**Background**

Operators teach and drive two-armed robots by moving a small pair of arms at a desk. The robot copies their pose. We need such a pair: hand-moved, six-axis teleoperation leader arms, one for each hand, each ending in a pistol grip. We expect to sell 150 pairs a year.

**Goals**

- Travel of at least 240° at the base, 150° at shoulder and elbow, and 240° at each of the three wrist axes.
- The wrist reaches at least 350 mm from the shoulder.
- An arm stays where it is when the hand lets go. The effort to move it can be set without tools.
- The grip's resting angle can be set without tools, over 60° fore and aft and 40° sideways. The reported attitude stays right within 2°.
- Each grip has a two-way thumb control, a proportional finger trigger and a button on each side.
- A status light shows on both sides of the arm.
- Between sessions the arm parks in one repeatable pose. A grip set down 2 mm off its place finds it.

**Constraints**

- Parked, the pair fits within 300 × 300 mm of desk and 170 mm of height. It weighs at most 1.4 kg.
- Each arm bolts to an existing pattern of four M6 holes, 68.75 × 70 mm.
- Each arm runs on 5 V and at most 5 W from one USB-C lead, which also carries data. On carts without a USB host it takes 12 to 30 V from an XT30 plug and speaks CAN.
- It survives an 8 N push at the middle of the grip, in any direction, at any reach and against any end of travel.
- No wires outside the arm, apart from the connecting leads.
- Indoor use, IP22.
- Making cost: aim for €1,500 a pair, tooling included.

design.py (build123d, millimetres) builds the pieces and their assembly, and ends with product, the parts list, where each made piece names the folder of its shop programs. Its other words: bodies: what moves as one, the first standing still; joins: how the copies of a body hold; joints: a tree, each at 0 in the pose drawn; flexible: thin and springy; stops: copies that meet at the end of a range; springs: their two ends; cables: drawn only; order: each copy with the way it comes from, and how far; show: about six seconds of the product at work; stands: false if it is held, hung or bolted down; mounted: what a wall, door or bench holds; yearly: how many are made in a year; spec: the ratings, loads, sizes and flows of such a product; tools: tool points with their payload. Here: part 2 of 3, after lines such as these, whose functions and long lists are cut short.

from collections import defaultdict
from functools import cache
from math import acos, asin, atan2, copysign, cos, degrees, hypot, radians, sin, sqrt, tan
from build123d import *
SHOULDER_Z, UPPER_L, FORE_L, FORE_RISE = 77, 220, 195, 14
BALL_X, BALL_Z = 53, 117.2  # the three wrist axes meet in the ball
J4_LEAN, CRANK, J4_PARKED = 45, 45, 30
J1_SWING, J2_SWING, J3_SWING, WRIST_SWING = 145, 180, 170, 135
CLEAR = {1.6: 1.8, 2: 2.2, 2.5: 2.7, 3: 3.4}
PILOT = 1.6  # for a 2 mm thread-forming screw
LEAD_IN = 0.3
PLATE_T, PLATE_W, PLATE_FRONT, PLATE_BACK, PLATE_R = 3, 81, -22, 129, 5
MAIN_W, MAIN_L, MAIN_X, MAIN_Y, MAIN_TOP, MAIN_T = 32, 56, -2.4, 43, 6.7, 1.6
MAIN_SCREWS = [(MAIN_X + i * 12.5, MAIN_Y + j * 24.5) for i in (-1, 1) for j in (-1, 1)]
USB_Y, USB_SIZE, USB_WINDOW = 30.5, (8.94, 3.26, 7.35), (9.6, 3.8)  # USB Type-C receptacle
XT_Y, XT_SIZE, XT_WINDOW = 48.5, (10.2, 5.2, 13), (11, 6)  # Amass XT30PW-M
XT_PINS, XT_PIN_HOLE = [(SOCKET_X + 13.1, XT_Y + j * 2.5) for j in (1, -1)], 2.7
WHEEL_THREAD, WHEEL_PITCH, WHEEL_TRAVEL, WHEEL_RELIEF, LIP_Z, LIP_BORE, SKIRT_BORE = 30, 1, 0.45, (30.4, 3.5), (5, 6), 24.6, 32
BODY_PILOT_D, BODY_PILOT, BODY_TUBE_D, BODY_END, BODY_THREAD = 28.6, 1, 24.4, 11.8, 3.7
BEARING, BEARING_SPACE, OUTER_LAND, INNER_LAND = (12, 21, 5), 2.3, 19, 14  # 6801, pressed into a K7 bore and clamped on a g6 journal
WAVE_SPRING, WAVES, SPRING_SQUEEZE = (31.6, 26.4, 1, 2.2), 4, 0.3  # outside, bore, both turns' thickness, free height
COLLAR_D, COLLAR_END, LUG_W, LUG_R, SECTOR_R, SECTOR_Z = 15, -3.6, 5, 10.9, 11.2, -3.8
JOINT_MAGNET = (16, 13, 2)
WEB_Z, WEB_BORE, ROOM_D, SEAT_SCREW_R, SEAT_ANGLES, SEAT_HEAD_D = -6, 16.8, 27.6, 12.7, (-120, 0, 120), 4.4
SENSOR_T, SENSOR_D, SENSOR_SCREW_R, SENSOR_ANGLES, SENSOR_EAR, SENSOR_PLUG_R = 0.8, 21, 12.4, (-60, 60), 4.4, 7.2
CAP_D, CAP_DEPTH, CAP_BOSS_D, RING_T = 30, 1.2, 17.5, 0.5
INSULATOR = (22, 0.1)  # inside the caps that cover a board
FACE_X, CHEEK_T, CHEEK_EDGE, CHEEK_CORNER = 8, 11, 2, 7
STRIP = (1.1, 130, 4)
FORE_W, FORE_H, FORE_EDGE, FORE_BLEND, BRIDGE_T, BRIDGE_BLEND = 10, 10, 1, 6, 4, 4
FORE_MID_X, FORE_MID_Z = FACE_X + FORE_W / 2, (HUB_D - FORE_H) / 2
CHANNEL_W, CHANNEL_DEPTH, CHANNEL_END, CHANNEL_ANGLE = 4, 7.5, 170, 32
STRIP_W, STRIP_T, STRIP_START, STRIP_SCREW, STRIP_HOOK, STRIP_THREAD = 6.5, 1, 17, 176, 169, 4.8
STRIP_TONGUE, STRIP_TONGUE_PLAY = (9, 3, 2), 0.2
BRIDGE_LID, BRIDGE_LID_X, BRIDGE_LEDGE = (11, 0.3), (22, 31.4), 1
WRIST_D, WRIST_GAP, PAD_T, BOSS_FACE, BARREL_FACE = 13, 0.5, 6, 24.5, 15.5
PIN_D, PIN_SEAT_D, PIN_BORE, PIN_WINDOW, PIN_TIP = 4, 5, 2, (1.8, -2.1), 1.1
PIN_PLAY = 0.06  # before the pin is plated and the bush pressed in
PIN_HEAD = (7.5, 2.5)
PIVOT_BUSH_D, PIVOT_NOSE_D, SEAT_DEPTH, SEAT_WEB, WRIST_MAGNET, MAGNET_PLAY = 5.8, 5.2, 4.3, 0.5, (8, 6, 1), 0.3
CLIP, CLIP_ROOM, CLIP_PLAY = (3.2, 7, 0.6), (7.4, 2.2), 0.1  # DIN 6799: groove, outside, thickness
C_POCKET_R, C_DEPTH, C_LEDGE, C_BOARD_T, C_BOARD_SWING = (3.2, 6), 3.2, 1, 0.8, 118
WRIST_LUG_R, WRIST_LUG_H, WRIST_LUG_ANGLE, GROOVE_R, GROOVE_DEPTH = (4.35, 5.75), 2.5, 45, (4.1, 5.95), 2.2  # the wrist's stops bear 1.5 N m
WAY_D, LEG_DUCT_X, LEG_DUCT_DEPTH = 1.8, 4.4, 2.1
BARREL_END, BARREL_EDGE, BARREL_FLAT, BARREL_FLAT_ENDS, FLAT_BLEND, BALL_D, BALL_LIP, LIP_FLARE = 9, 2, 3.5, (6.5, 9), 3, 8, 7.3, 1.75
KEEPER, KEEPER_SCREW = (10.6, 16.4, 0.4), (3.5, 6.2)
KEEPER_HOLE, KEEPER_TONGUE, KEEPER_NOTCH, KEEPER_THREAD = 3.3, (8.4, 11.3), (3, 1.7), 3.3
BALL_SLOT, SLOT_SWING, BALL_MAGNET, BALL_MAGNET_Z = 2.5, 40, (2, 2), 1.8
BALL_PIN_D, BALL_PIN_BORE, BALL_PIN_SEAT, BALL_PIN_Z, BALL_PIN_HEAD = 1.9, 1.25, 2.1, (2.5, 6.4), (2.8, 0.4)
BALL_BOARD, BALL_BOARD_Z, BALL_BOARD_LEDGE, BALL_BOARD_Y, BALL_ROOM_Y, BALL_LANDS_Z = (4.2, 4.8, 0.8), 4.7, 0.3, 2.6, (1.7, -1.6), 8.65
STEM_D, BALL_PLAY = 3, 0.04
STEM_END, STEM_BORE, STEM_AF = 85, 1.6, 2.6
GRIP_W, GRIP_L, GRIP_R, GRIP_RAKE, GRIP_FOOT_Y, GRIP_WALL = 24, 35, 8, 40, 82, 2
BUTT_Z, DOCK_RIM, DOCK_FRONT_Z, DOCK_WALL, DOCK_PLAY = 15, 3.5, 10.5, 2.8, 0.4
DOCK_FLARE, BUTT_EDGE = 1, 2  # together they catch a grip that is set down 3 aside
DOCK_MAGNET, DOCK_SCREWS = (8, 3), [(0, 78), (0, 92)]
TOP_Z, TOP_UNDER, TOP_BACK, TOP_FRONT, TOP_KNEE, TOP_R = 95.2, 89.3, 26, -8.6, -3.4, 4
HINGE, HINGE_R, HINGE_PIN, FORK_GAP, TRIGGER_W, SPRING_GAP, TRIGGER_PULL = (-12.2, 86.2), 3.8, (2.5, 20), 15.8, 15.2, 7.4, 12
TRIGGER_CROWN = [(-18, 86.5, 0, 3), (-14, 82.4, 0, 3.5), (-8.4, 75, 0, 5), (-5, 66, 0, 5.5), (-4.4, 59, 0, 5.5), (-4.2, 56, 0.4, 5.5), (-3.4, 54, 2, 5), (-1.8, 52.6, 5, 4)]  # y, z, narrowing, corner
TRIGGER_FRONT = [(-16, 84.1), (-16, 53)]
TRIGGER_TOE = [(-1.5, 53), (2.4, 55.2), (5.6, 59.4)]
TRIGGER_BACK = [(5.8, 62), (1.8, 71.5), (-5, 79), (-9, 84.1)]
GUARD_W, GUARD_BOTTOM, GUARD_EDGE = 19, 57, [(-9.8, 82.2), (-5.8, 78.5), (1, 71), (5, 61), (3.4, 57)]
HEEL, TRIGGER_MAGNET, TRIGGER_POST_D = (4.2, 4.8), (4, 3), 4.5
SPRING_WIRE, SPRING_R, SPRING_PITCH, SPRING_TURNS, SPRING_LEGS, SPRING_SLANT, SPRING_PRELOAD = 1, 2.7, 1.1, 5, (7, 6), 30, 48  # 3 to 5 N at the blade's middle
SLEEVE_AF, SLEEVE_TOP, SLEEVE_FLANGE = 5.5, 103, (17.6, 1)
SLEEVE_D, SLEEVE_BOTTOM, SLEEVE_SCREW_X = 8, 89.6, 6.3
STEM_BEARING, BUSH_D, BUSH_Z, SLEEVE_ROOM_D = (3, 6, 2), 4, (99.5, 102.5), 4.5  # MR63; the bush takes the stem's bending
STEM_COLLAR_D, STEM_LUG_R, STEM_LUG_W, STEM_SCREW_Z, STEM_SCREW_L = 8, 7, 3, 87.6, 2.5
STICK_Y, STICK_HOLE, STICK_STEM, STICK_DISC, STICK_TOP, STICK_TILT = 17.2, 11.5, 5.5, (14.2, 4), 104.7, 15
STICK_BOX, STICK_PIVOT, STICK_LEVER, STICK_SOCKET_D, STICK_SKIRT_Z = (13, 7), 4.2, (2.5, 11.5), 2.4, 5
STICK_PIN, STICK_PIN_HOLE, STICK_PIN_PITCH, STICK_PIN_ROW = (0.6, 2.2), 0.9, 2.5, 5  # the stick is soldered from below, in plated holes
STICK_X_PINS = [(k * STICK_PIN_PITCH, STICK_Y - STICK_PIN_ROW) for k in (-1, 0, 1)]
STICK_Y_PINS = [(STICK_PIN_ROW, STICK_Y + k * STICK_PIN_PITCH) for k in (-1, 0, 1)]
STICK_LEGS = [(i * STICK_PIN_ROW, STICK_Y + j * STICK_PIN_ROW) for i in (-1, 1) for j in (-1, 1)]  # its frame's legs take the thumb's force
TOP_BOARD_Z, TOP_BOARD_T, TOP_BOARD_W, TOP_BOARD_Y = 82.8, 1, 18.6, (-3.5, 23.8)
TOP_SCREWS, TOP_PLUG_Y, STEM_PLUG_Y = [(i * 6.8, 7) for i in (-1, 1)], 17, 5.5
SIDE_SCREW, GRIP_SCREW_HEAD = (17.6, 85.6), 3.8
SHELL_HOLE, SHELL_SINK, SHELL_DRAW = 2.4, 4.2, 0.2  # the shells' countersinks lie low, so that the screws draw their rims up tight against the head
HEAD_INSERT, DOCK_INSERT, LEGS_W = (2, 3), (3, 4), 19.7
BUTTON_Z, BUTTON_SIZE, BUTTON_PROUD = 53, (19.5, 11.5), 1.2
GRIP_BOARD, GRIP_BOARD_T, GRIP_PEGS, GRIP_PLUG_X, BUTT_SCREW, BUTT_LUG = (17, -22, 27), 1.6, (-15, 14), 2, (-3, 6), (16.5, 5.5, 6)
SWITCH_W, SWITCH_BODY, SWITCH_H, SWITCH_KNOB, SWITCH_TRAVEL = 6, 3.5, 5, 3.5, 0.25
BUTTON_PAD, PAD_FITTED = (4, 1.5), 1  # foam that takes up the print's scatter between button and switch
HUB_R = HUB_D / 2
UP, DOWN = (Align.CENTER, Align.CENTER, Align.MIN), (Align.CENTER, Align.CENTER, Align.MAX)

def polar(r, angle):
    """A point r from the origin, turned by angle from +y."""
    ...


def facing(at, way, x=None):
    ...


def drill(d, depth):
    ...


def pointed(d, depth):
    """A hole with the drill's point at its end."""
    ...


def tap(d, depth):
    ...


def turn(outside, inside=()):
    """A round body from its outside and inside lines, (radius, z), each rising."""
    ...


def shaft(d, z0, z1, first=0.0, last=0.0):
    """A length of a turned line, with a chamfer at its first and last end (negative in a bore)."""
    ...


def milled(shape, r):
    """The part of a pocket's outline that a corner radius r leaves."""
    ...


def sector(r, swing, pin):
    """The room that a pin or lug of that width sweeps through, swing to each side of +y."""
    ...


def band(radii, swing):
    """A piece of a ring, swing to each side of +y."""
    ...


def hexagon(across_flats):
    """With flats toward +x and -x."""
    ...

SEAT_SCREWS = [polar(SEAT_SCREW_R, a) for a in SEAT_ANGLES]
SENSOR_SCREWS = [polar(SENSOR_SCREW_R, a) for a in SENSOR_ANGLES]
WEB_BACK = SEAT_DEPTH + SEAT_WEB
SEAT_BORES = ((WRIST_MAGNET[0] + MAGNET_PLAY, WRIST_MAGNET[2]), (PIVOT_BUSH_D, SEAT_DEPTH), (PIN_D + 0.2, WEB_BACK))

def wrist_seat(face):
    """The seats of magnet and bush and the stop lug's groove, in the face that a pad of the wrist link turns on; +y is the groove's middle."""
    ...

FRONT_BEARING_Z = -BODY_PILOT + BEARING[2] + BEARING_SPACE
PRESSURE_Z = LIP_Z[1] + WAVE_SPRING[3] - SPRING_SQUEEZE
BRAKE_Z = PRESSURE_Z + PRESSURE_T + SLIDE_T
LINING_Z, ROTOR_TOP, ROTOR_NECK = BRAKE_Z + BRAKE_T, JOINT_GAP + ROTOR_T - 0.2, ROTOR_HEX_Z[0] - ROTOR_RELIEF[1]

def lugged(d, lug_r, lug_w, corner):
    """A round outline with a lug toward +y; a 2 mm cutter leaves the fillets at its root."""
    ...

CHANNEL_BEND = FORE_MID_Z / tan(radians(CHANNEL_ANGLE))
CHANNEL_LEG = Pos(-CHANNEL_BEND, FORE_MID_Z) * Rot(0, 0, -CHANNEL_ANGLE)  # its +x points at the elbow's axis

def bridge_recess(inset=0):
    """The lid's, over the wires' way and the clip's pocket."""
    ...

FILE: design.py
@cache
def make_forearm_cover_right():
    under, sunk = HUB_R - FORE_H - 0.15, BODY_PILOT + STRIP_TONGUE_PLAY
    with BuildPart() as cover:
        with BuildSketch(Plane.YZ.offset(FACE_X)):
            with Locations((-(STRIP_START + STRIP_SCREW) / 2, FORE_MID_Z)):
                SlotCenterToCenter(STRIP_SCREW - STRIP_START, STRIP_W)
            Circle(HUB_R + 0.5, mode=Mode.SUBTRACT)
            with Locations((-STRIP_SCREW, FORE_MID_Z)):
                Circle(CLEAR[2.5] / 2 + 0.1, mode=Mode.SUBTRACT)
            with Locations((-STRIP_HOOK, under - STRIP_T)):
                Rectangle(4, FORE_MID_Z - under, align=(Align.CENTER, Align.MIN))
        extrude(amount=-STRIP_T)
        with Locations((FACE_X, -STRIP_HOOK, under)):  # hook under the bar
            Box(FORE_W / 2, 4, STRIP_T, align=(Align.MIN, Align.CENTER, Align.MAX))
        with Locations((FACE_X, -(CHANNEL_BEND + CHANNEL_END) / 2, FORE_MID_Z)):  # rib that sits in the channel
            Box(1.5, CHANNEL_END - CHANNEL_BEND - 4, CHANNEL_W - 0.2, align=(Align.MIN, Align.CENTER, Align.CENTER))
        with Locations((FACE_X, -CHANNEL_BEND, FORE_MID_Z)):  # the tongue's root
            Box(sunk + STRIP_TONGUE[2], 4, STRIP_TONGUE[1], align=(Align.MIN, Align.MAX, Align.CENTER))
        with BuildSketch(Plane.YZ.offset(FACE_X + sunk)):  # tongue under the elbow's joint body, which holds this end down
            with Locations(CHANNEL_LEG * Pos(STRIP_TONGUE[0] / 2, 0)):
                SlotCenterToCenter(*STRIP_TONGUE[:2])
        extrude(amount=STRIP_TONGUE[2])
    return cover.part


def make_forearm_cover_left():
    return mirror(make_forearm_cover_right(), Plane.YZ)


def make_bridge_lid():
    """It lies flush in the bridge's top, the other side up on the left arm."""
    with BuildPart() as lid:
        extrude(Pos(0, FORE_L, -HUB_R) * bridge_recess(0.15), BRIDGE_LID[1])
    return lid.part


# ---------------------------------------------------------------- wrist (origin in the ball's centre)

J5_FRAME = Rot(CRANK, 0, 0)
PADS = [Pos(0, 0, BOSS_FACE - WRIST_GAP), J5_FRAME * Pos(0, 0, BARREL_FACE + WRIST_GAP) * Rot(180, 0, 0)]  # the link's two running faces; +y points away from its leg
BARREL_SEAT = Pos(0, 0, BARREL_FACE)
LEG_DUCT = [(pad * Pos(LEG_DUCT_X, -2.2, -LEG_DUCT_DEPTH)).position for pad in PADS]
CLIP_Z = WRIST_GAP + WEB_BACK + CLIP_PLAY
PIN_GROOVE = (CLIP_Z - 0.05, CLIP_Z + CLIP[2])
PIN_TAIL, PIN_END, PIN_JOURNAL = -PAD_T - PIN_HEAD[1], PIN_GROOVE[1] + PIN_TIP, PIN_D - PIN_PLAY
PIN_SHANK = [*shaft(PIN_HEAD[0], PIN_TAIL, -PAD_T, LEAD_IN), *shaft(PIN_SEAT_D + 0.03, -PAD_T, -C_LEDGE, 0, 0.1), (PIN_JOURNAL / 2, -C_LEDGE)]
PIN_OUTSIDE = [*PIN_SHANK, (PIN_JOURNAL / 2, PIN_GROOVE[0]), *shaft(CLIP[0], *PIN_GROOVE), *shaft(PIN_JOURNAL, PIN_GROOVE[1], PIN_END, 0, 0.2)]
PIN_HOLLOW, PIN_SIDE = PIN_END - PIN_WINDOW[1] + PIN_WINDOW[0] / 2, facing((-PIN_SEAT_D / 2 - 0.1, 0, PIN_WINDOW[1]), (-1, 0, 0))
PIVOT_BUSH_Z = (-SEAT_DEPTH, WRIST_GAP + C_LEDGE)
PIVOT_BUSH_OUTSIDE = [*shaft(PIVOT_BUSH_D + 0.03, PIVOT_BUSH_Z[0], 0, 0.2), *shaft(PIVOT_NOSE_D, 0, PIVOT_BUSH_Z[1])]
PIVOT_BUSH_INSIDE = shaft(PIN_D, *PIVOT_BUSH_Z, 0, -0.15)
BARREL_OUTSIDE = shaft(WRIST_D, -BARREL_END, BARREL_FACE, BARREL_EDGE, 0.2)
KEEPER_SCREWS = [(i * KEEPER_SCREW[0], j * KEEPER_SCREW[1]) for i in (-1, 1) for j in (-1, 1)]
KEEPER_SEAT = facing((0, BARREL_FLAT, 0), (0, 1, 0), (-1, 0, 0))  # its +y points at the link

# The ball tilts every way, until its stem meets the flared mouth, 42.6 degrees off the mouth's axis. A hollow pin on the barrel's axis leads the wires
# to the ball's centre, where no tilt pulls on them. It stands clear in a slot of the ball, whose flanks meet it only when the grip is forced past the sixth axis's stop.
MOUTH = atan2(BALL_LIP / 2, BARREL_FLAT - LIP_FLARE) - asin(STEM_D / 2 / hypot(BALL_LIP / 2, BARREL_FLAT - LIP_FLARE))
BALL_TWIST = round(degrees(asin((BALL_SLOT - BALL_PIN_D) / BALL_D)), 1)


def link_outline():
    c, s, r = cos(radians(CRANK)), sin(radians(CRANK)), WRIST_D / 2
    top, near = BOSS_FACE - WRIST_GAP, BARREL_FACE + WRIST_GAP
    knee = lambda z, along: ((z * c - along) / s, z)  # where a face of one pad meets a face of the other
    foot = lambda along: (-along * s - r * c, along * c - r * s)
    with BuildSketch(Plane.YZ) as outline:
        Polygon((r, top), knee(top, near + PAD_T), foot(near + PAD_T), foot(near), knee(top - PAD_T, near), (r, top - PAD_T), align=None)
    return outline.sketch


def link_pocket():  # the seat of a sensor board, and the room of the bush's nose
    with BuildSketch() as pocket:
        add(milled(sector(C_POCKET_R[1], C_BOARD_SWING, 2.4), 0.8))
        Circle(PIVOT_NOSE_D / 2 + 0.1)
    return pocket.sketch


def link_room():  # under the board, for its parts and wires; a gap in its hub meets the pin's window
    with BuildSketch() as room:
        add(sector(C_POCKET_R[1], C_BOARD_SWING, 2.4))
        Circle(C_POCKET_R[0], mode=Mode.SUBTRACT)
        Rectangle(C_POCKET_R[0] + 1, PIN_WINDOW[0] + 0.4, align=(Align.MAX, Align.CENTER))
    return milled(room.sketch, 0.8)


def link_lug():
    return milled(Rot(0, 0, 180) * band(WRIST_LUG_R, WRIST_LUG_ANGLE / 2), 0.4)


def make_wrist_link():
    with BuildPart() as link:
        extrude(link_outline(), WRIST_D / 2, both=True)
        for pad in PADS:
            with BuildSketch(Plane(pad)):  # the round end
                Rectangle(2 * WRIST_D, WRIST_D, align=(Align.CENTER, Align.MIN))
                Circle(WRIST_D / 2, mode=Mode.SUBTRACT)
            extrude(amount=-PAD_T, mode=Mode.SUBTRACT)
            extrude(pad * link_lug(), WRIST_LUG_H, dir=Plane(pad).z_dir)
            for outline, depth in ((link_pocket(), C_LEDGE), (link_room(), C_DEPTH)):
                extrude(pad * outline, depth, dir=-Plane(pad).z_dir, mode=Mode.SUBTRACT)
            with Locations(pad):
                drill(PIN_SEAT_D, PAD_T)
        with Locations(facing(LEG_DUCT[0], LEG_DUCT[0] - LEG_DUCT[1])):
            drill(WAY_D, (LEG_DUCT[0] - LEG_DUCT[1]).length)
    return link.part


def make_wrist_pin():
    with BuildPart() as pin:
        turn(PIN_OUTSIDE)
        with Locations((0, 0, PIN_END)):  # the wires' way
            pointed(PIN_BORE, PIN_HOLLOW)
            Cone(PIN_BORE / 2, PIN_BORE / 2 + LEAD_IN, LEAD_IN, align=DOWN, mode=Mode.SUBTRACT)
        with Locations(PIN_SIDE):
            drill(PIN_WINDOW[0], PIN_SEAT_D / 2)
    return pin.part


def make_pivot_bush():
    """Runs in damping grease. 30 N at the ball put 38 MPa on its ends."""
    with BuildPart() as bush:
        turn(PIVOT_BUSH_OUTSIDE, PIVOT_BUSH_INSIDE)
    return bush.part


def wrist_board():
    with BuildPart() as board:
        with BuildSketch() as outline:
            Circle(C_POCKET_R[1] - 0.1)
            Circle(PIVOT_NOSE_D / 2 + 0.2, mode=Mode.SUBTRACT)
            Polygon((0, 0), *[polar(20, a) for a in (C_BOARD_SWING, 180, -C_BOARD_SWING)], align=None, mode=Mode.SUBTRACT)
        extrude(amount=C_BOARD_T)
    return board.part


# The two differ in the track that sets their sensor's address.
def make_j4_board():
    return wrist_board()


def make_j5_board():
    return wrist_board()


def clip_slot():
    """Behind the barrel's web, seen from the keeper."""
    with BuildSketch(Plane(KEEPER_SEAT)) as slot:
        with Locations((0, BARREL_FACE - WEB_BACK)):
            RectangleRounded(CLIP_ROOM[0] + 0.6, CLIP_ROOM[1], 1.05, align=(Align.CENTER, Align.MAX))
    return slot.sketch


def tongue_recess():
    with BuildSketch(Plane(KEEPER_SEAT)) as recess:
        with Locations((0, KEEPER_TONGUE[1] + 0.2)):
            RectangleRounded(KEEPER_TONGUE[0] + 0.8, KEEPER_TONGUE[1], 1.1, align=(Align.CENTER, Align.MAX))
    return recess.sketch


def ball_board_room(inset, start):
    """Seen from the keeper, from a place along the barrel into the clip's slot."""
    with BuildSketch(Plane(KEEPER_SEAT)) as room:
        with Locations((0, start)):
            RectangleRounded(BALL_BOARD[0] - 2 * inset, BARREL_FACE - WEB_BACK - start, 0.8, align=(Align.CENTER, Align.MIN))
    return room.sketch


def ball_board_rooms():
    """The board's seat, the room of its parts and that of the wires, each with its depth under the flat."""
    outlines = (-0.1, BALL_BOARD_Z - 0.1), (BALL_BOARD_LEDGE, BALL_BOARD_Z + BALL_BOARD_LEDGE), (BALL_BOARD_LEDGE, BALL_PIN_Z[1])
    return [(ball_board_room(*outline), BARREL_FLAT - y) for outline, y in zip(outlines, (BALL_BOARD_Y, *BALL_ROOM_Y))]


def make_wrist_barrel():
    deep = WRIST_D / 2 - BARREL_FLAT
    with BuildPart() as barrel:
        turn(BARREL_OUTSIDE)
        with BuildSketch(Plane.YZ) as flats:  # two flats that run out at 45 degrees, the mouth's with a blend
            for j, end in zip((-1, 1), BARREL_FLAT_ENDS):
                Polygon(*[(j * y, z) for y, z in ((BARREL_FLAT, -BARREL_END), (BARREL_FLAT + deep, -BARREL_END), (BARREL_FLAT + deep, end + deep), (BARREL_FLAT, end))][::j], align=None)
            fillet(flats.vertices().sort_by_distance((-BARREL_FLAT, BARREL_FLAT_ENDS[0]))[0], FLAT_BLEND)
        extrude(amount=WRIST_D, both=True, mode=Mode.SUBTRACT)
        wrist_seat(BARREL_SEAT)
        extrude(tongue_recess(), deep, mode=Mode.SUBTRACT)
        extrude(clip_slot(), -BARREL_FLAT - CLIP_ROOM[0] / 2, mode=Mode.SUBTRACT)
        Sphere(BALL_D / 2, rotation=(90, 0, 0), mode=Mode.SUBTRACT)
        with Locations(KEEPER_SEAT):
            drill(BALL_D, BARREL_FLAT)
            with Locations(*KEEPER_SCREWS):
                tap(1.6, KEEPER_THREAD)
        with Locations(facing((0, -BARREL_FLAT, 0), (0, -1, 0))):
            drill(BALL_LIP, BARREL_FLAT)
            Cone(BALL_LIP / 2, BALL_LIP / 2 + LIP_FLARE, LIP_FLARE, align=DOWN, mode=Mode.SUBTRACT)
        for room, depth in ball_board_rooms():
            extrude(room, -depth, mode=Mode.SUBTRACT)
        with Locations(BARREL_SEAT):  # the ball pin's seat
            drill(BALL_PIN_SEAT, BARREL_FACE)
    return barrel.part


BALL_PIN_OUTSIDE = [*shaft(BALL_PIN_D, BALL_PIN_Z[0], BALL_D / 2), *shaft(BALL_PIN_SEAT + 0.02, BALL_D / 2 + LEAD_IN, BALL_PIN_Z[1]),
                    *shaft(BALL_PIN_HEAD[0], BALL_PIN_Z[1], BALL_PIN_Z[1] + BALL_PIN_HEAD[1])]
BALL_PIN_INSIDE = shaft(BALL_PIN_BORE, BALL_PIN_Z[0], BALL_PIN_Z[1] + BALL_PIN_HEAD[1])


def make_ball_pin():
    with BuildPart() as pin:
        turn(BALL_PIN_OUTSIDE, BALL_PIN_INSIDE)
    return pin.part


def make_ball_board():
    """Face down beside the ball: its 3D Hall sensor reads both tilts and the twist from the magnet in the ball's top, whose poles lie across the slot."""
    with BuildPart() as board:
        with BuildSketch():
            RectangleRounded(*BALL_BOARD[:2], 0.8, align=(Align.CENTER, Align.MIN))
        extrude(amount=BALL_BOARD[2])
    return board.part


def make_ball_keeper():
    with BuildPart() as keeper:
        with BuildSketch():
            RectangleRounded(*KEEPER[:2], 1.8)
            RectangleRounded(*KEEPER_TONGUE, 1.2, align=(Align.CENTER, Align.MIN))
            Circle(KEEPER_HOLE / 2, mode=Mode.SUBTRACT)
            with Locations((0, KEEPER_TONGUE[1])):  # the clip's rim turns in this notch
                RectangleRounded(KEEPER_NOTCH[0], 2 * KEEPER_NOTCH[1], 0.4, mode=Mode.SUBTRACT)
            with Locations(*KEEPER_SCREWS):
                Circle(CLEAR[1.6] / 2, mode=Mode.SUBTRACT)
        extrude(amount=KEEPER[2])
    return keeper.part


STEM_L, STEM_HEX_L = BALL_Z - STEM_END, SLEEVE_BOTTOM - STEM_END
STEM_OUTSIDE = shaft(STEM_D - 0.02, -STEM_L, 0, 0.2)


def stem_hexagon():
    return hexagon(STEM_AF - 0.02)


def ball_slot():
    """A fan toward +y, with round ends: the room that the pin sweeps through."""
    with BuildPart() as slot:
        with BuildSketch(Plane.YZ):
            Polygon((0, 0), *[polar(BALL_D, side * SLOT_SWING - 90) for side in (-1, 1)], align=None)
        extrude(amount=BALL_SLOT / 2, both=True)
        Sphere(BALL_SLOT / 2, rotation=(0, 90, 0))
        with Locations(*[Rot(side * SLOT_SWING - 90, 0, 0) for side in (-1, 1)]):
            Cylinder(BALL_SLOT / 2, BALL_D, align=UP)
    return slot.part


def make_ball_stem():
    """Of a steel that is not magnetic, for the sake of its magnet's field."""
    with BuildPart() as stem:
        turn(STEM_OUTSIDE)
        Sphere((BALL_D - BALL_PLAY) / 2)
        with BuildSketch(Plane.XY.offset(-STEM_L)):  # the hexagon that keys the collar
            Circle(STEM_D)
            add(stem_hexagon(), mode=Mode.SUBTRACT)
        extrude(amount=STEM_HEX_L, mode=Mode.SUBTRACT)
        with Locations((0, 0, BALL_D / 2)):  # the wires' way
            drill(STEM_BORE, STEM_L + BALL_D / 2)
        with Locations((0, 0, BALL_D / 2)):  # the magnet's seat
            drill(BALL_MAGNET[0] + 0.1, BALL_D / 2 - BALL_MAGNET_Z)
        add(ball_slot(), mode=Mode.SUBTRACT)
    return stem.part


SLEEVE_UNDER, SLEEVE_SEAT_END = TOP_Z - SLEEVE_FLANGE[1], SLEEVE_BOTTOM + 2 * STEM_BEARING[2]
SLEEVE_OUTSIDE = [*shaft(SLEEVE_D, SLEEVE_BOTTOM, SLEEVE_UNDER, LEAD_IN), *shaft(SLEEVE_FLANGE[0], SLEEVE_UNDER, TOP_Z), *shaft(6.4, TOP_Z, SLEEVE_TOP, 0, 0.4)]
SLEEVE_INSIDE = [*shaft(STEM_BEARING[1] + 0.02, SLEEVE_BOTTOM, SLEEVE_SEAT_END), *shaft(SLEEVE_ROOM_D, SLEEVE_SEAT_END, SLEEVE_SEAT_END + 0.4), *shaft(BUSH_D, SLEEVE_SEAT_END + 0.4, BUSH_Z[1]),
                 *shaft(STEM_D + 0.2, BUSH_Z[1], SLEEVE_TOP)]
BUSH_OUTSIDE, BUSH_INSIDE = shaft(BUSH_D + 0.03, *BUSH_Z, 0, 0.2), shaft(STEM_D + 0.05, *BUSH_Z)
STEM_COLLAR_Z, STEM_NECKS = (STEM_END + WRIST_MAGNET[2], SLEEVE_BOTTOM - 0.4), (WRIST_MAGNET[1] - 0.2, 4)
STEM_SCREW = facing((-STEM_COLLAR_D / 2, 0, STEM_SCREW_Z), (-1, 0, 0))


def make_stem_sleeve():
    with BuildPart() as sleeve:
        turn(SLEEVE_OUTSIDE, SLEEVE_INSIDE)
        with BuildSketch(Plane.XY.offset(TOP_Z)):
            Circle(SLEEVE_D)
            RegularPolygon(SLEEVE_AF / 2, 6, major_radius=False, mode=Mode.SUBTRACT)
        extrude(amount=SLEEVE_TOP - TOP_Z, mode=Mode.SUBTRACT)
        with Locations(*[(i * SLEEVE_SCREW_X, 0, TOP_Z) for i in (-1, 1)]):
            drill(CLEAR[2], SLEEVE_FLANGE[1])
            Cone(CLEAR[2] / 2, GRIP_SCREW_HEAD / 2, (GRIP_SCREW_HEAD - CLEAR[2]) / 2, align=DOWN, mode=Mode.SUBTRACT)
    return sleeve.part


def make_stem_bush():
    with BuildPart() as bush:
        turn(BUSH_OUTSIDE, BUSH_INSIDE)
    return bush.part


def stem_collar_outline():
    return lugged(STEM_COLLAR_D, STEM_LUG_R, STEM_LUG_W, 0.3)


def make_stem_collar():
    """Keyed on the stem's hexagon, and held there by adhesive and a set screw; it carries the sixth axis's magnet and stop lug."""
    with BuildPart() as collar:
        extrude(Pos(0, 0, STEM_END) * stem_collar_outline(), STEM_COLLAR_Z[1] - STEM_END, dir=(0, 0, 1))
        with Locations(facing((0, 0, STEM_END), (0, 0, -1))):
            drill(*SEAT_BORES[0])
        turn(shaft(STEM_NECKS[0], STEM_END, STEM_COLLAR_Z[0]))
        turn(shaft(STEM_NECKS[1], STEM_COLLAR_Z[1], SLEEVE_BOTTOM))
        extrude(Pos(0, 0, STEM_END) * hexagon(STEM_AF), STEM_HEX_L, mode=Mode.SUBTRACT)
        with Locations(STEM_SCREW):  # tapped right through, for either hand
            drill(2, STEM_COLLAR_D)
    return collar.part


# ---------------------------------------------------------------- grip

RAKE = Vector(0, -sin(radians(GRIP_RAKE)), cos(radians(GRIP_RAKE)))  # up along the grip


def on_grip(z):
    """The frame on the grip's middle line at height z: +z up along it, +y toward the palm."""
    return facing((0, GRIP_FOOT_Y - z * tan(radians(GRIP_RAKE)), z), RAKE, (1, 0, 0))


BUTT, BUTTON = on_grip(BUTT_Z), on_grip(BUTTON_Z)
HINGE_FRAME = Pos(0, *HINGE)
HEEL_ROOF = HINGE[1] + HEEL[0] * sin(radians(TRIGGER_PULL)) + HEEL[1] * cos(radians(TRIGGER_PULL)) + 0.3
TIP_LOW, TIP_HIGH = (Vector(0, *p) - HINGE_FRAME.position for p in (TRIGGER_TOE[-1], TRIGGER_BACK[0]))  # the flat at the back of the trigger's tip
TRIGGER_POST = (HINGE_FRAME * Rot(TRIGGER_PULL, 0, 0) * Pos((3 * TIP_LOW + TIP_HIGH) / 4 + (TIP_HIGH - TIP_LOW).normalized().cross(Vector(1, 0, 0)) * TRIGGER_POST_D / 2)).position
TRIGGER_MAGNET_AT = facing((0, TRIGGER_BACK[0][0] - 1.7, TRIGGER_BACK[0][1] + 3.6), (0, 0.93, 0.37))
BUTT_FASTENING = BUTT * facing((*BUTT_SCREW, 0.1), (0, 0, -1))


def grip_section(z, grow=0.0, back=0.0, back_r=GRIP_R):
    y = on_grip(z).position.Y
    with BuildSketch(Plane.XY.offset(z)) as section:
        with Locations((0, y + back / 2)):
            Rectangle(GRIP_W + 2 * grow, GRIP_L + back + 2 * grow / cos(radians(GRIP_RAKE)))
        fillet(section.vertices().group_by(Axis.Y)[-1], back_r + grow)
        fillet(section.vertices().group_by(Axis.Y)[0], GRIP_R + grow)
    return section.sketch.face()


@cache
def grip_body(grow):
    """The raked handle, which flares to the head's squarer back."""
    flare = TOP_BACK - on_grip(TOP_UNDER).position.Y - GRIP_L / 2
    rows = [(z, 0, GRIP_R) for z in (0, 15, 30, 45, 57, 67, 75)] + [(82, flare * 0.15, 6.8), (86, flare * 0.45, 5.4), (TOP_UNDER, flare, TOP_R)]
    with BuildPart() as body:
        loft([grip_section(z, grow, back, r) for z, back, r in rows])
        split(bisect_by=Plane(BUTT).offset(-grow * 2))
    return body.part


def side_profile(*lines):
    """A face in the YZ plane from runs of points: two make a line, more a curve."""
    with BuildSketch(Plane.YZ) as profile:
        with BuildLine():
            for run, after in zip(lines, lines[1:] + lines[:1]):
                if len(run) > 2:
                    Spline(*run)
                elif len(run) == 2:
                    Line(*run)
                Line(run[-1], after[0])
        make_face()
    return profile.sketch


def head_profile(grow=0.0):
    """Top plate and trigger lugs, from the side. grow: room round the lugs; the plate's underside is the shells' seat."""
    with BuildSketch(Plane.YZ) as profile:
        with Locations(HINGE):
            Circle(HINGE_R + grow)
        ahead, behind = [Vector(HINGE) + Vector(polar(HINGE_R + grow, a)) for a in (52, -132)]
        Polygon((ahead.X, ahead.Y), (behind.X, behind.Y), (TOP_KNEE + 1.5 * grow, TOP_UNDER), (TOP_BACK + 5, TOP_UNDER), (TOP_BACK + 5, TOP_Z), (TOP_FRONT, TOP_Z), align=None)
    return profile.sketch

def make_grip_head():
    wall, inner = STICK_BOX[0] / 2 + 0.4, LEGS_W / 2
    with BuildPart() as head:
        extrude(head_profile(), GRIP_W / 2, both=True)
        with BuildSketch(Plane.XY.offset(TOP_BOARD_Z - 5)):
            with Locations((0, TOP_BACK)):
                RectangleRounded(GRIP_W, 3 * GRIP_L, TOP_R, align=(Align.CENTER, Align.MAX))
        extrude(amount=TOP_Z, mode=Mode.INTERSECT)
        chamfer([e for e in head.edges() if (abs(e.center().X) > GRIP_W / 2 - 0.01 or e.center().Y > TOP_BACK - TOP_R) and e.center().Z > TOP_UNDER + 1 and abs((e % 0.5).Z) < 0.99 or abs(e.center().X) > GRIP_W / 2 - 0.01 and e.center().Y < TOP_KNEE], 0.8)
        with Locations((0, HINGE[0] + HEEL[0], HEEL_ROOF)):  # the fork; its back stops the released trigger
            Box(FORK_GAP, 20, 20, align=(Align.CENTER, Align.MAX, Align.MAX), mode=Mode.SUBTRACT)
        with Locations((0, 0, HINGE[1] + SPRING_R + SPRING_WIRE / 2)):
            Box(FORK_GAP, 20, 20, align=DOWN, mode=Mode.SUBTRACT)
        with Locations(facing((GRIP_W / 2, *HINGE), (1, 0, 0))):
            drill(HINGE_PIN[0] + 0.1, GRIP_W)
        with BuildSketch(Plane.XY.offset(TOP_BOARD_Z)):  # legs for the board and the shells' screws
            for i in (-1, 1):
                with Locations((i * (wall + inner) / 2, (TOP_SCREWS[0][1] + SIDE_SCREW[0] + 3) / 2)):
                    Rectangle(inner - wall, SIDE_SCREW[0] + 3 - TOP_SCREWS[0][1])
            with Locations(*TOP_SCREWS):
                Circle(2.4)
        extrude(amount=TOP_UNDER + 0.5 - TOP_BOARD_Z)
        with BuildSketch(Plane.XY.offset(STEM_END)):  # lug that ends the sixth axis's travel
            Circle(STEM_LUG_R + 0.5)
            add(sector(STEM_LUG_R + 1, WRIST_SWING, STEM_LUG_W), mode=Mode.SUBTRACT)
            Circle(STEM_COLLAR_D / 2 + 0.9, mode=Mode.SUBTRACT)
        extrude(amount=TOP_UNDER + 0.5 - STEM_END)
        with Locations((-SPRING_L / 2, HINGE[0] + SPRING_LEGS[1] + 0.4, HINGE[1] + SPRING_R + SPRING_WIRE / 2)):  # notch for the spring's leg
            Box(SPRING_WIRE + 0.6, 3, SPRING_WIRE + 0.3, align=(Align.CENTER, Align.MAX, Align.MAX), mode=Mode.SUBTRACT)
        with Locations((0, 0, TOP_UNDER)):  # keyway through which the collar's lug comes out
            Box(STEM_LUG_W + 0.6, STEM_LUG_R + 0.3, TOP_Z - TOP_UNDER, align=(Align.CENTER, Align.MIN, Align.MIN), mode=Mode.SUBTRACT)
        with Locations((0, 0, TOP_Z)):
            drill(SLEEVE_FLANGE[0] + 0.3, SLEEVE_FLANGE[1])
            drill(SLEEVE_D + 0.2, TOP_Z - TOP_UNDER)
            with Locations(*[(i * SLEEVE_SCREW_X, 0) for i in (-1, 1)]):
                drill(PILOT, TOP_Z - TOP_UNDER)
            with Locations((0, STICK_Y)):
                drill(STICK_HOLE, TOP_Z - TOP_UNDER)
        with Locations((0, STICK_Y, TOP_Z - 2)):
            Box(2 * wall, 2 * wall, TOP_Z - TOP_BOARD_Z, align=DOWN, mode=Mode.SUBTRACT)
        with Locations(*[facing((x, y, TOP_BOARD_Z), (0, 0, -1)) for x, y in TOP_SCREWS]):
            drill(PILOT, 6)
        with Locations(facing((GRIP_W / 2, *SIDE_SCREW), (1, 0, 0))):  # for heat-set inserts
            drill(HEAD_INSERT[0] + 1, GRIP_W)
    return head.part


@cache
def grip_hollow():
    """Both shells in one: handle, trigger guard, and the posts and seats inside."""
    guard_back = [(on_grip(GUARD_BOTTOM).position.Y - 6, GUARD_BOTTOM), (5, GUARD_EDGE[0][1])]
    with BuildPart() as guard:
        extrude(side_profile(GUARD_EDGE, guard_back), GUARD_W / 2, both=True)
        fillet([e for e in guard.edges().filter_by(Axis.Y) if e.center().Z < GUARD_BOTTOM + 0.1], 2.5)
    with BuildPart() as grip:
        add(grip_body(0))
        chamfer(grip.faces().sort_by(Axis((0, 0, 0), RAKE))[0].edges(), BUTT_EDGE)
        add(guard.part)
        fillet([e for e in grip.edges(Select.NEW) if abs(e.center().X) > 1 and e.length > 15], 6)
        add(grip_body(-GRIP_WALL), mode=Mode.SUBTRACT)
        extrude(side_profile([(-20, TOP_Z), (-20, GUARD_BOTTOM - 2)], [(7.5, GUARD_BOTTOM - 2), (9.5, GUARD_BOTTOM + 1.6)], [(16, GUARD_BOTTOM + 1.6), (16, 70)], [(-3, TOP_Z)]), FORK_GAP / 2, both=True, mode=Mode.SUBTRACT)
        extrude(head_profile(0.15), GRIP_W, both=True, mode=Mode.SUBTRACT)
        with BuildSketch(Plane.XY.offset(TOP_BOARD_Z - TOP_BOARD_T - 0.3)) as room:  # room for the head's board and the stick
            with Locations((0, sum(TOP_BOARD_Y) / 2)):
                Rectangle(GRIP_W - 2 * GRIP_WALL - 0.1, TOP_BOARD_Y[1] - TOP_BOARD_Y[0] + 0.5)
            fillet(room.vertices().group_by(Axis.Y)[-1], 3)
            fillet(room.vertices().group_by(Axis.Y)[0], 5.5)
        extrude(amount=10, mode=Mode.SUBTRACT)
        with Locations(facing(TRIGGER_POST, (1, 0, 0))):  # post that takes the finger's force off the pulled trigger
            Cylinder(TRIGGER_POST_D / 2, FORK_GAP + 2)
        with Locations(*[BUTTON * Pos(0, 0, z) * Rot(0, 90, 0) for z in GRIP_PEGS]):  # posts that clamp the grip board
            Cylinder(2.5, GRIP_W - GRIP_WALL)
            Cylinder(3, GRIP_BOARD_T, mode=Mode.SUBTRACT)
        with Locations(BUTT * Pos(0, -2, DOCK_MAGNET[1] + 0.1)):
            drill(DOCK_MAGNET[0] + 0.2, DOCK_MAGNET[1] + 0.1)
        with BuildSketch(Plane(BUTTON * Rot(0, 90, 0))):
            SlotOverall(BUTTON_SIZE[0] + 0.5, BUTTON_SIZE[1] + 0.5)
        extrude(amount=GRIP_W, both=True, mode=Mode.SUBTRACT)
        for i in (-1, 1):
            seat = facing((i * GRIP_W / 2, *SIDE_SCREW), (i, 0, 0))
            with Locations(seat):
                drill(SHELL_HOLE, 4)
            with Locations(Pos(0, 0, -SHELL_DRAW) * seat):
                Cone(0, SHELL_SINK / 2, SHELL_SINK / 2, align=DOWN, mode=Mode.SUBTRACT)
    return grip.part


def make_grip_shell_right():
    with BuildPart() as shell:
        add(grip_hollow())
        split(bisect_by=Plane.YZ)
        with Locations(*[BUTTON * Pos(GRIP_BOARD_T / 2, 0, z) * Rot(0, 90, 0) for z in GRIP_PEGS]):  # pegs through the board into the other shell
            Cylinder(1, GRIP_BOARD_T + 2.5, align=DOWN)
        with Locations(BUTT * Pos(BUTT_SCREW[0] - 2.8, BUTT_SCREW[1], 2 * GRIP_WALL)):  # lug that reaches over the other shell's floor
            Box(*BUTT_LUG, align=(Align.MIN, Align.CENTER, Align.MIN))
        with Locations(BUTT_FASTENING):
            drill(PILOT, 2 * GRIP_WALL + BUTT_LUG[2])
    return shell.part


def make_grip_shell_left():
    with BuildPart() as shell:
        add(grip_hollow())
        split(bisect_by=Plane.YZ, keep=Keep.BOTTOM)
        with BuildSketch(Plane(BUTTON * Pos(-GRIP_BOARD_T / 2, 0, 0) * Rot(0, 90, 0))):  # a hole for the upper peg and a slot for the lower one
            with Locations((-GRIP_PEGS[1], 0)):
                Circle(CLEAR[2] / 2)
            with Locations((-GRIP_PEGS[0], 0)):
                SlotCenterToCenter(0.8, CLEAR[2])
        extrude(amount=-3, mode=Mode.SUBTRACT)
        with Locations(BUTT_FASTENING * Pos(0, 0, 0.1)):
            drill(CLEAR[2], 2 * GRIP_WALL)
            Cone(CLEAR[2] / 2, 2, 0.9, align=DOWN, mode=Mode.SUBTRACT)
    return shell.part


def trigger_section(y, z, narrowing, corner):
    with BuildSketch(Plane.XY.offset(z)) as section:
        with Locations((0, y)):
            RectangleRounded(TRIGGER_W + 0.4 - narrowing, 30, corner, align=(Align.CENTER, Align.MIN))
    return section.sketch.face()


def make_trigger():
    with BuildPart() as trigger:
        extrude(side_profile(TRIGGER_FRONT, TRIGGER_TOE, TRIGGER_BACK), TRIGGER_W / 2, both=True)
        with BuildPart(mode=Mode.INTERSECT):  # the finger's face is crowned
            loft([trigger_section(*row) for row in TRIGGER_CROWN])
        with BuildSketch(Plane.YZ):
            with Locations(HINGE):
                Circle(HINGE_R)
                Rectangle(*HEEL, align=(Align.MIN, Align.MIN))  # the heel that its spring turns against the fork's back
                with Locations((0, HEEL[1])):
                    Polygon((0, 0), (0, -1.2), (HEEL[0] - 1.5, 0), align=None, mode=Mode.SUBTRACT)
                    Polygon((HEEL[0], -1.5), (HEEL[0] - 0.7, -HEEL[1]), (HEEL[0], -HEEL[1]), align=None, mode=Mode.SUBTRACT)
        extrude(amount=TRIGGER_W / 2, both=True)
        with Locations(HINGE_FRAME * Rot(-SPRING_SLANT, 0, 0) * Pos(0, 0, -SPRING_R - SPRING_WIRE / 2)):  # the spring's leg lies on this floor
            Box(SPRING_GAP, 30, 20, align=UP, mode=Mode.SUBTRACT)
        with Locations(facing((TRIGGER_W / 2, *HINGE), (1, 0, 0))):
            drill(HINGE_PIN[0] + 0.25, TRIGGER_W)
        with Locations(TRIGGER_MAGNET_AT * Pos(0, 0, 2)):
            drill(TRIGGER_MAGNET[0] + 0.2, TRIGGER_MAGNET[1] + 2)
    return trigger.part


SPRING_ANGLE = 360 * SPRING_TURNS + 180 - SPRING_SLANT
SPRING_L = SPRING_PITCH * SPRING_ANGLE / 360


def spring_path():
    coil = Edge.make_helix(SPRING_PITCH, SPRING_L, SPRING_R, center=(0, 0, -SPRING_L / 2))
    enter, leave = (Vector(*polar(leg, a)) for leg, a in zip(SPRING_LEGS, (0, SPRING_ANGLE)))
    return [Edge.make_line(coil @ 0 - enter, coil @ 0), coil, Edge.make_line(coil @ 1, coil @ 1 + leave)]


def make_trigger_spring():
    path = Wire(spring_path())
    with BuildPart() as spring:
        with BuildSketch(Plane(path @ 0, z_dir=path % 0)):
            Circle(SPRING_WIRE / 2)
        sweep(path=path)
    return spring.part


STICK_Z = TOP_BOARD_Z + STICK_PIVOT


def make_stick_cap():
    top, (d, t) = STICK_TOP - STICK_Z, STICK_DISC
    with BuildPart() as cap:  # origin in the stick's pivot
        with Locations((0, 0, top)):
            Cylinder(d / 2, t, align=DOWN)
        fillet(cap.edges().filter_by(GeomType.CIRCLE), t / 2 - 0.2)
        with Locations((0, 0, STICK_SKIRT_Z)):
            Cylinder(STICK_STEM / 2, top - STICK_SKIRT_Z - 1, align=UP)
            Cone(4.2, STICK_STEM / 2, 2.2, align=UP)
        with Locations((0, 0, STICK_LEVER[1])):
            drill(STICK_SOCKET_D, STICK_LEVER[1])
    return cap.part


def make_side_button():
    inner = GRIP_W / 2 - GRIP_WALL
    with BuildPart() as button:  # z = 0 in the grip's middle plane
        with BuildSketch(Plane.XY.offset(inner)):
            SlotOverall(*BUTTON_SIZE, rotation=90)
        extrude(amount=GRIP_WALL + BUTTON_PROUD)
        fillet(button.edges().group_by(Axis.Z)[-1], 0.8)
        with BuildSketch(Plane.XY.offset(inner)):  # flange and plunger
            SlotOverall(BUTTON_SIZE[0] + 2, BUTTON_SIZE[1] + 1.8, rotation=90)
        extrude(amount=-1)
        with Locations((0, 0, inner)):
            Cylinder(2.2, inner - PAD_FITTED - SWITCH_H - GRIP_BOARD_T / 2, align=DOWN)
    return button.part


def make_head_board():
    with BuildPart() as board:
        with BuildSketch():
            with Locations((0, sum(TOP_BOARD_Y) / 2)):
                RectangleRounded(TOP_BOARD_W, TOP_BOARD_Y[1] - TOP_BOARD_Y[0], 4.5)
            with Locations(*TOP_SCREWS):
                Circle(CLEAR[2] / 2, mode=Mode.SUBTRACT)
            with Locations(*STICK_X_PINS, *STICK_Y_PINS, *STICK_LEGS):
                Circle(STICK_PIN_HOLE / 2, mode=Mode.SUBTRACT)
            Circle(PIN_BORE / 2, mode=Mode.SUBTRACT)
        extrude(amount=TOP_BOARD_T)
    return board.part


def make_grip_board():
    w, low, high = GRIP_BOARD
    with BuildPart() as board:
        with BuildSketch():
            with Locations((0, (low + high) / 2)):
                RectangleRounded(w, high - low, 2)
            with Locations(*[(0, y) for y in GRIP_PEGS]):
                Circle(CLEAR[2] / 2, mode=Mode.SUBTRACT)
        extrude(amount=GRIP_BOARD_T)
    return board.part


def make_dock():
    rim = (BUTT * Pos(0, 0, DOCK_RIM)).position
    knee = rim.Y - (rim.Z - DOCK_FRONT_Z) / tan(radians(GRIP_RAKE))
    with BuildPart() as dock:
        extrude(grip_section(PLATE_T, DOCK_WALL), 40, dir=RAKE)
        with BuildSketch(Plane.YZ) as side:
            Polygon((40, 0), (120, 0), (120, DOCK_FRONT_Z + (120 - knee) * tan(radians(GRIP_RAKE))), (knee, DOCK_FRONT_Z), (40, DOCK_FRONT_Z), align=None)
            fillet(side.vertices().sort_by_distance((knee, DOCK_FRONT_Z))[0], 6)
        extrude(amount=GRIP_W, both=True, mode=Mode.INTERSECT)
        fillet([e for e in dock.edges() if e.bounding_box().min.Z > DOCK_FRONT_Z - 0.1 and len(dock.faces().filter_by(lambda f: e in f.edges() and abs(f.normal_at().dot(RAKE)) > 0.5)) == 1], 1.2)
        with BuildPart(mode=Mode.SUBTRACT):  # the cup, with room behind for the grip to swing out
            extrude(grip_section(0, DOCK_PLAY, 0.7), 60, dir=RAKE)
            split(bisect_by=Plane(BUTT))
        chamfer([edge for edge in dock.edges(Select.NEW) if Plane(BUTT).to_local_coords(edge.center()).Z > DOCK_RIM - 0.1], DOCK_FLARE)
        with Locations(BUTT * Pos(0, -2, 0)):
            drill(DOCK_MAGNET[0] + 0.2, DOCK_MAGNET[1])
        with Locations(*[facing((x, y, PLATE_T), (0, 0, -1)) for x, y in DOCK_SCREWS]):  # for heat-set inserts
            drill(DOCK_INSERT[0] + 1, DOCK_INSERT[1] + 2)
    return dock.part


def make_main_board():
    with BuildPart() as board:
        with BuildSketch():
            with Locations((MAIN_X, MAIN_Y)):
                RectangleRounded(MAIN_W, MAIN_L, 2)
            with Locations(*MAIN_SCREWS):
                Circle(CLEAR[2] / 2, mode=Mode.SUBTRACT)
            with Locations(*XT_PINS):
                Circle(XT_PIN_HOLE / 2, mode=Mode.SUBTRACT)
        extrude(amount=MAIN_T)
    return board.part


# ---------------------------------------------------------------- bought parts

def screw(d, length, head, top, key=0.0, depth=1.0):
    """head: the head's outline from the shank up; key: across the flats of its socket, or none for a cross recess."""
    with BuildPart() as part:
        turn([(d / 2 - 0.2, -length), (d / 2, 0.2 - length), *head])
        with BuildSketch(Plane.XY.offset(top)):
            if key:
                RegularPolygon(key / 2, 6, major_radius=False)
            else:
                Rectangle(d, d / 4)
                Rectangle(d / 4, d)
        extrude(amount=-depth, mode=Mode.SUBTRACT)
    return part.part


def cap_screw(d, length):  # ISO 4762
    r, key = 0.9 * d, 0.8 * d
    return screw(d, length, [(d / 2, 0), (r, 0), (r, d - 0.2), (r - 0.2, d)], d, key, d / 2)


def set_screw(d, length, key):  # ISO 4026
    return screw(d, length, [(d / 2, 0)], 0, key, 0.4 * d)


def sunk_screw(d, length, head, key=0.0):  # ISO 10642, or with a cross recess
    return screw(d, length, [(d / 2, (d - head) / 2), (head / 2, 0)], 0, key, 0.4 * d)


def pan_screw(d, length, head, high, key=0.0):  # ISO 7045, or a button head with a socket
    return screw(d, length, [(d / 2, 0), (head / 2, 0), (head / 2, 0.35 * high), (0.42 * head, 0.75 * high), (0.28 * head, high)], high, key, 0.7 * high)


def dowel(d, length):  # ISO 2338
    with BuildPart() as pin:
        turn(shaft(d, 0, length, d / 10, d / 10))
    return pin.part


def disc(d, t):
    with BuildPart() as magnet:
        turn(shaft(d, 0, t, 0.15, 0.15))
    return magnet.part


def ring_magnet(d, bore, t):
    with BuildPart() as magnet:
        turn(shaft(d, 0, t, 0.15, 0.15), shaft(bore, 0, t, -0.15, -0.15))
    return magnet.part


def bearing_ring(size, outer):
    bore, d, w = size
    split_d = bore + 0.3 * (d - bore)
    with BuildPart() as part:
        turn(*((shaft(d, 0, w, 0.15, 0.15), shaft(split_d + 0.1, 0, w)) if outer else (shaft(split_d, 0, w), shaft(bore, 0, w, -0.15, -0.15))))
    return part.part


def make_wave_spring():
    """Two nested turns, at their free height: the damping wheel's lip presses the lower crests in, by up to 0.75."""
    d, bore, t, free = WAVE_SPRING
    rise = (free - t) / 2
    rims = [Edge.make_spline([(*polar(r, a), rise - free + rise * cos(radians(WAVES * a))) for a in range(0, 360, 15)], periodic=True) for r in (bore / 2, d / 2)]
    with BuildPart() as spring:
        extrude(Face.make_surface_from_curves(*rims), t, dir=(0, 0, 1))
    return spring.part


def e_clip(groove, d, t):  # DIN 6799, open toward -y
    with BuildPart() as clip:
        with BuildSketch():
            Circle(d / 2)
            Circle(groove / 2, mode=Mode.SUBTRACT)
            Rectangle(0.85 * groove, d, align=(Align.CENTER, Align.MAX), mode=Mode.SUBTRACT)
        extrude(amount=t)
    return clip.part


def dot(d, t):
    with BuildPart() as part:
        Cylinder(d / 2, t, align=UP)
    return part.part


def insert(d, length):
    with BuildPart() as part:
        turn(shaft(d + 1, -length, 0), shaft(d, -length, 0))
    return part.part


def make_light_strip():
    with BuildPart() as strip:
        Box(*STRIP)
    return strip.part


def make_usb_socket():
    w, h, deep = USB_SIZE
    with BuildPart() as socket:  # mouth at z = 0
        with BuildSketch():
            RectangleRounded(w, h, 1.3)
        extrude(amount=-deep)
        with BuildSketch():
            SlotOverall(8.34, 2.56)
            Rectangle(6.7, 0.7, mode=Mode.SUBTRACT)
        extrude(amount=-6.2, mode=Mode.SUBTRACT)
    return socket.part


def make_power_socket():
    w, h, deep = XT_SIZE
    with BuildPart() as socket:  # mouth at z = 0
        with BuildSketch():
            RectangleRounded(w, h, 0.8)
        extrude(amount=-deep)
        with BuildSketch():
            RectangleRounded(w - 1.2, h - 1.2, 0.5)
        extrude(amount=-6, mode=Mode.SUBTRACT)
        with Locations((-2.5, 0, -6), (2.5, 0, -6)):
            Cylinder(1, 5, align=UP)
    return socket.part


def make_stick_case():
    lean, r = radians(STICK_TILT), STICK_LEVER[0] / 2
    top = STICK_BOX[1] - STICK_PIVOT
    with BuildPart() as case:  # origin in the pivot
        with Locations((0, 0, -STICK_PIVOT)):
            Box(STICK_BOX[0], STICK_BOX[0], STICK_BOX[1], align=UP)
        with Locations((0, -STICK_Y, -STICK_PIVOT)):
            with Locations(*STICK_X_PINS, *STICK_Y_PINS, *STICK_LEGS):
                Cylinder(STICK_PIN[0] / 2, STICK_PIN[1], align=DOWN)
        chamfer(case.edges().group_by(Axis.Z)[0], 0.2)
        Sphere(2.25, mode=Mode.SUBTRACT)
        Cone(r / cos(lean), r / cos(lean) + top * tan(lean), top, align=UP, mode=Mode.SUBTRACT)
    return case.part


def make_stick_lever():
    with BuildPart() as lever:
        Sphere(2.2)
        Cylinder(STICK_LEVER[0] / 2, STICK_LEVER[1], align=UP)
    return lever.part


def make_switch_body():
    with BuildPart() as body:
        Box(SWITCH_W, SWITCH_W, SWITCH_BODY, align=UP)
        with GridLocations(8, 4.5, 2, 2):
            Box(2.2, 0.7, 0.3, align=UP)
        with Locations((0, 0, SWITCH_BODY)):
            drill(SWITCH_KNOB + 0.1, 1.5 + SWITCH_TRAVEL)
    return body.part


def make_switch_knob():
    with BuildPart() as knob:
        turn(shaft(SWITCH_KNOB, SWITCH_BODY - 1.5, SWITCH_H, 0, 0.15))
    return knob.part


# ---------------------------------------------------------------- where everything goes

PLACES, BODIES = defaultdict(list), {"bases": []}
JOINS, JOINTS, STOPS, SPRINGS, CABLES, TOOLS = [], [], [], [], [], []
PLUS_Z, MINUS_Z, PLUS_Y, MINUS_Y = (0, 0, 1), (0, 0, -1), (0, 1, 0), (0, -1, 0)
FLIP = Rot(0, 180, 0)
WIRE_D, WIRE_BEND = 0.39, 1.5  # the wires that JST SUR plugs take: AWG 32, but from J3 to the head board AWG 36 of copper alloy, 7 x 0.05; the edges of their ways are broken
PLUG_Z, PLUG_OUT = WEB_Z - SENSOR_T - 0.9, 2.6  # where a plug's wires leave it: their height, and how far from the socket's middle


def at(frame, point=(0, 0, 0)):
    return [round(v, 3) for v in (frame * Pos(point)).position]


def way(frame, direction=PLUS_Z, sign=1):
    return [round(v * sign, 5) for v in ((frame * Pos(direction)).position - frame.position).normalized()]


def put(piece, body, place):
    PLACES[piece].append(place)
    name = f"{piece}-{len(PLACES[piece])}"
    BODIES.setdefault(body, []).append(name)
    return name


def step(names, frame=None, direction=PLUS_Z, travel=30):
    names = [names] if isinstance(names, str) else names
    return {"put": names, "from": way(frame, direction), "travel": travel} if frame else {"put": names}


def fit(piece, body, places, direction=PLUS_Z, travel=15, join=None):
    """Copies that go in along their own axes, and the steps that put them there. join: (to what, how)."""
    steps = []
    for place in places if isinstance(places, list) else [places]:
        name = put(piece, body, place)
        if join:
            JOINS.append([name, *join])
        steps.append(step(name, place, direction, travel))
    return steps


def group(name, steps, frame=None, direction=PLUS_Z, travel=30):
    return [{"group": name, "steps": steps}, step("@" + name, frame, direction, travel)]


def first(steps):
    return steps[0]["put"][0]


def bearing(kind, place, direction, outer, inner):
    """outer, inner: for each ring its body, then the piece that it is joined to and how, unless it is clamped."""
    rings = [put(f"{kind} {side} ring", body, place) for side, (body, *_) in (("outer", outer), ("inner", inner))]
    JOINS.extend([name, *join] for name, (_, *join) in zip(rings, (outer, inner)) if join)
    return [step(rings, place, direction, 20)]


def cable(*points):
    """One wire, or a flat lead drawn by its thickness."""
    CABLES.append({"d": WIRE_D, "finish": "black rubber", "through": [[body, at(frame, p), way(frame, heading)] for body, frame, p, heading in points]})


def loose_wires(side, *points, pairs=2):
    """Wires in two rows along one way, such as the supply's pair and the bus's; side: how the rows lie at the start."""
    lanes = {(i, j): [] for i in (-1, 1) for j in range(1 - pairs, pairs, 2)}
    for body, frame, p, heading in points:
        along = Vector(way(frame, heading))
        side = (Vector(side) - along * along.dot(Vector(side))).normalized()
        for (i, j), lane in lanes.items():
            lane.append((body, Location(), Vector(at(frame, p)) + (side * i + along.cross(side) * j) * WIRE_D / 2, along))
    for lane in lanes.values():
        cable(*lane)


def backward(points):
    return [(body, frame, p, -Vector(heading)) for body, frame, p, heading in points[::-1]]


def damper(name, seat, hub, fixed, moving):
    """One damper joint: seat is its frame on the fixed link, hub on the moving one. Returns its steps and the copies that others name."""
    body, rotor = put("Joint body", fixed, seat), put("Joint rotor", moving, hub)
    rings = [bearing("Joint bearing", seat * Pos(0, 0, z), MINUS_Z, (fixed, body, "press"), (moving,)) for z in (FRONT_BEARING_Z, -BODY_PILOT)]
    between = seat * Pos(0, 0, FRONT_BEARING_Z - BEARING_SPACE)
    spacers = [*fit("Bearing spacer", fixed, between, MINUS_Z), *fit("Inner spacer", moving, between, MINUS_Z)]
    wheel, stop = fit("Damping wheel", name + " wheel", seat), fit("Wheel stop", fixed, seat)
    spring = fit("Wave spring", fixed, seat * Pos(0, 0, PRESSURE_Z))
    pack = [*fit("Pressure ring", fixed, seat * Pos(0, 0, PRESSURE_Z)), *fit("Slide washer", fixed, seat)]
    plate = fit("Brake plate", fixed, seat * Pos(0, 0, BRAKE_Z))
    lining = fit("Friction lining", moving, hub, MINUS_Z, 20, (rotor, "glue"))
    collar = fit("Stop collar", moving, hub, MINUS_Z)
    nut = fit("Rotor nut", moving, hub * Pos(0, 0, COLLAR_END) * FLIP)
    magnet = fit("Joint magnet", moving, hub * Pos(0, 0, COLLAR_END - JOINT_MAGNET[2]), MINUS_Z, join=(first(collar), "glue"))
    swing = 360 * WHEEL_TRAVEL / WHEEL_PITCH
    JOINTS.append({"name": name + " damping", "type": "screw", "on": fixed, "moves": name + " wheel", "at": at(seat), "axis": way(seat), "pitch": WHEEL_PITCH, "range": [-swing, swing]})
    STOPS.extend({"joint": name + " damping", "at": end, "between": [first(wheel), other]} for end, other in ((-swing, body), (swing, first(stop))))
    SPRINGS.append({"copy": first(spring), "from": [name + " wheel", at(seat, (0, 0, LIP_Z[1]))], "to": [fixed, at(seat, (0, 0, PRESSURE_Z))]})
    steps = [step(body), *rings[0], *spacers, *rings[1], *wheel, *stop, *spring, *pack, *plate, *fit("Brake nut", fixed, seat * Pos(0, 0, LINING_Z)),
             *group(name + " rotor", [step(rotor), *lining], hub), *collar, *nut, *magnet]
    return steps, [first(lining), first(plate)], first(collar)


def fasten_damper(seat, fixed, board):
    """The screws that hold a damper joint in its fixed link, and its sensor board, with the sockets outward."""
    return [*fit("Body screw", fixed, [seat * Pos(x, y, WEB_Z) * FLIP for x, y in SEAT_SCREWS], travel=25),
            *fit(board, fixed, seat * Pos(0, 0, WEB_Z) * FLIP, travel=20),
            *fit("Sensor screw", fixed, [seat * Pos(x, y, WEB_Z - SENSOR_T) * FLIP for x, y in SENSOR_SCREWS], travel=20)]


def hub_cap(face, body, link, over_board=False):
    """Cap and ring sit on adhesive film: a suction cup lifts them off the screws and the board."""
    cap = put("Hub cap", body, face)
    JOINS.append([cap, link, "glue"])
    steps = [step(cap), *fit("Hub ring", body, face * Pos(0, 0, -RING_T), join=(cap, "glue"))]
    if over_board:
        steps += fit("Insulating dot", body, face * Pos(0, 0, -CAP_DEPTH - INSULATOR[1]), MINUS_Z, join=(cap, "glue"))
    return group(cap.lower(), steps, face, travel=15)


def wrist_pivot(pad, seat, link, holder, board):
    """A pin and its board in the wrist link; the bush and magnet in the piece that faces it; the clip that goes on from the seat's +y. link, holder: (body, copy)."""
    in_link = [*fit("Wrist pin", link[0], pad, MINUS_Z, 20, (link[1], "press")), *fit(board, link[0], pad * Pos(0, 0, C_BOARD_T - C_LEDGE) * FLIP, MINUS_Z, join=(link[1], "glue"))]
    in_holder = [*fit("Pivot bush", holder[0], seat, join=(holder[1], "press")), *fit("Wrist magnet", holder[0], seat * Pos(0, 0, -WRIST_MAGNET[2]), join=(holder[1], "glue"))]
    return in_link, in_holder, fit("Pivot clip", link[0], seat * Pos(0, 0, WRIST_GAP - PIN_GROOVE[1]), PLUS_Y, 12, (first(in_link), "snap"))


def hinge(name, on, moves, frame, sign, limits, holds_by, *stops, **more):
    """stops: the pair that meets at both ends, or one pair for each end."""
    JOINTS.append({"name": name, "type": "hinge", "on": on, "moves": moves, "at": at(frame), "axis": way(frame, PLUS_Z, sign), "range": limits, "holds_by": holds_by, **more})
    STOPS.extend({"joint": name, "at": end, "between": stop} for end, stop in zip(limits, 2 * stops))


def mouth_range(opening, about):
    """How far the upright stem swings each way about a level axis, until it meets the mouth."""
    lean = opening.dot(about.cross(Vector(PLUS_Z)))
    middle, half = atan2(lean, opening.Z), acos(cos(MOUTH) / hypot(lean, opening.Z))
    return [round(degrees(middle + k * half), 1) for k in (-1, 1)]
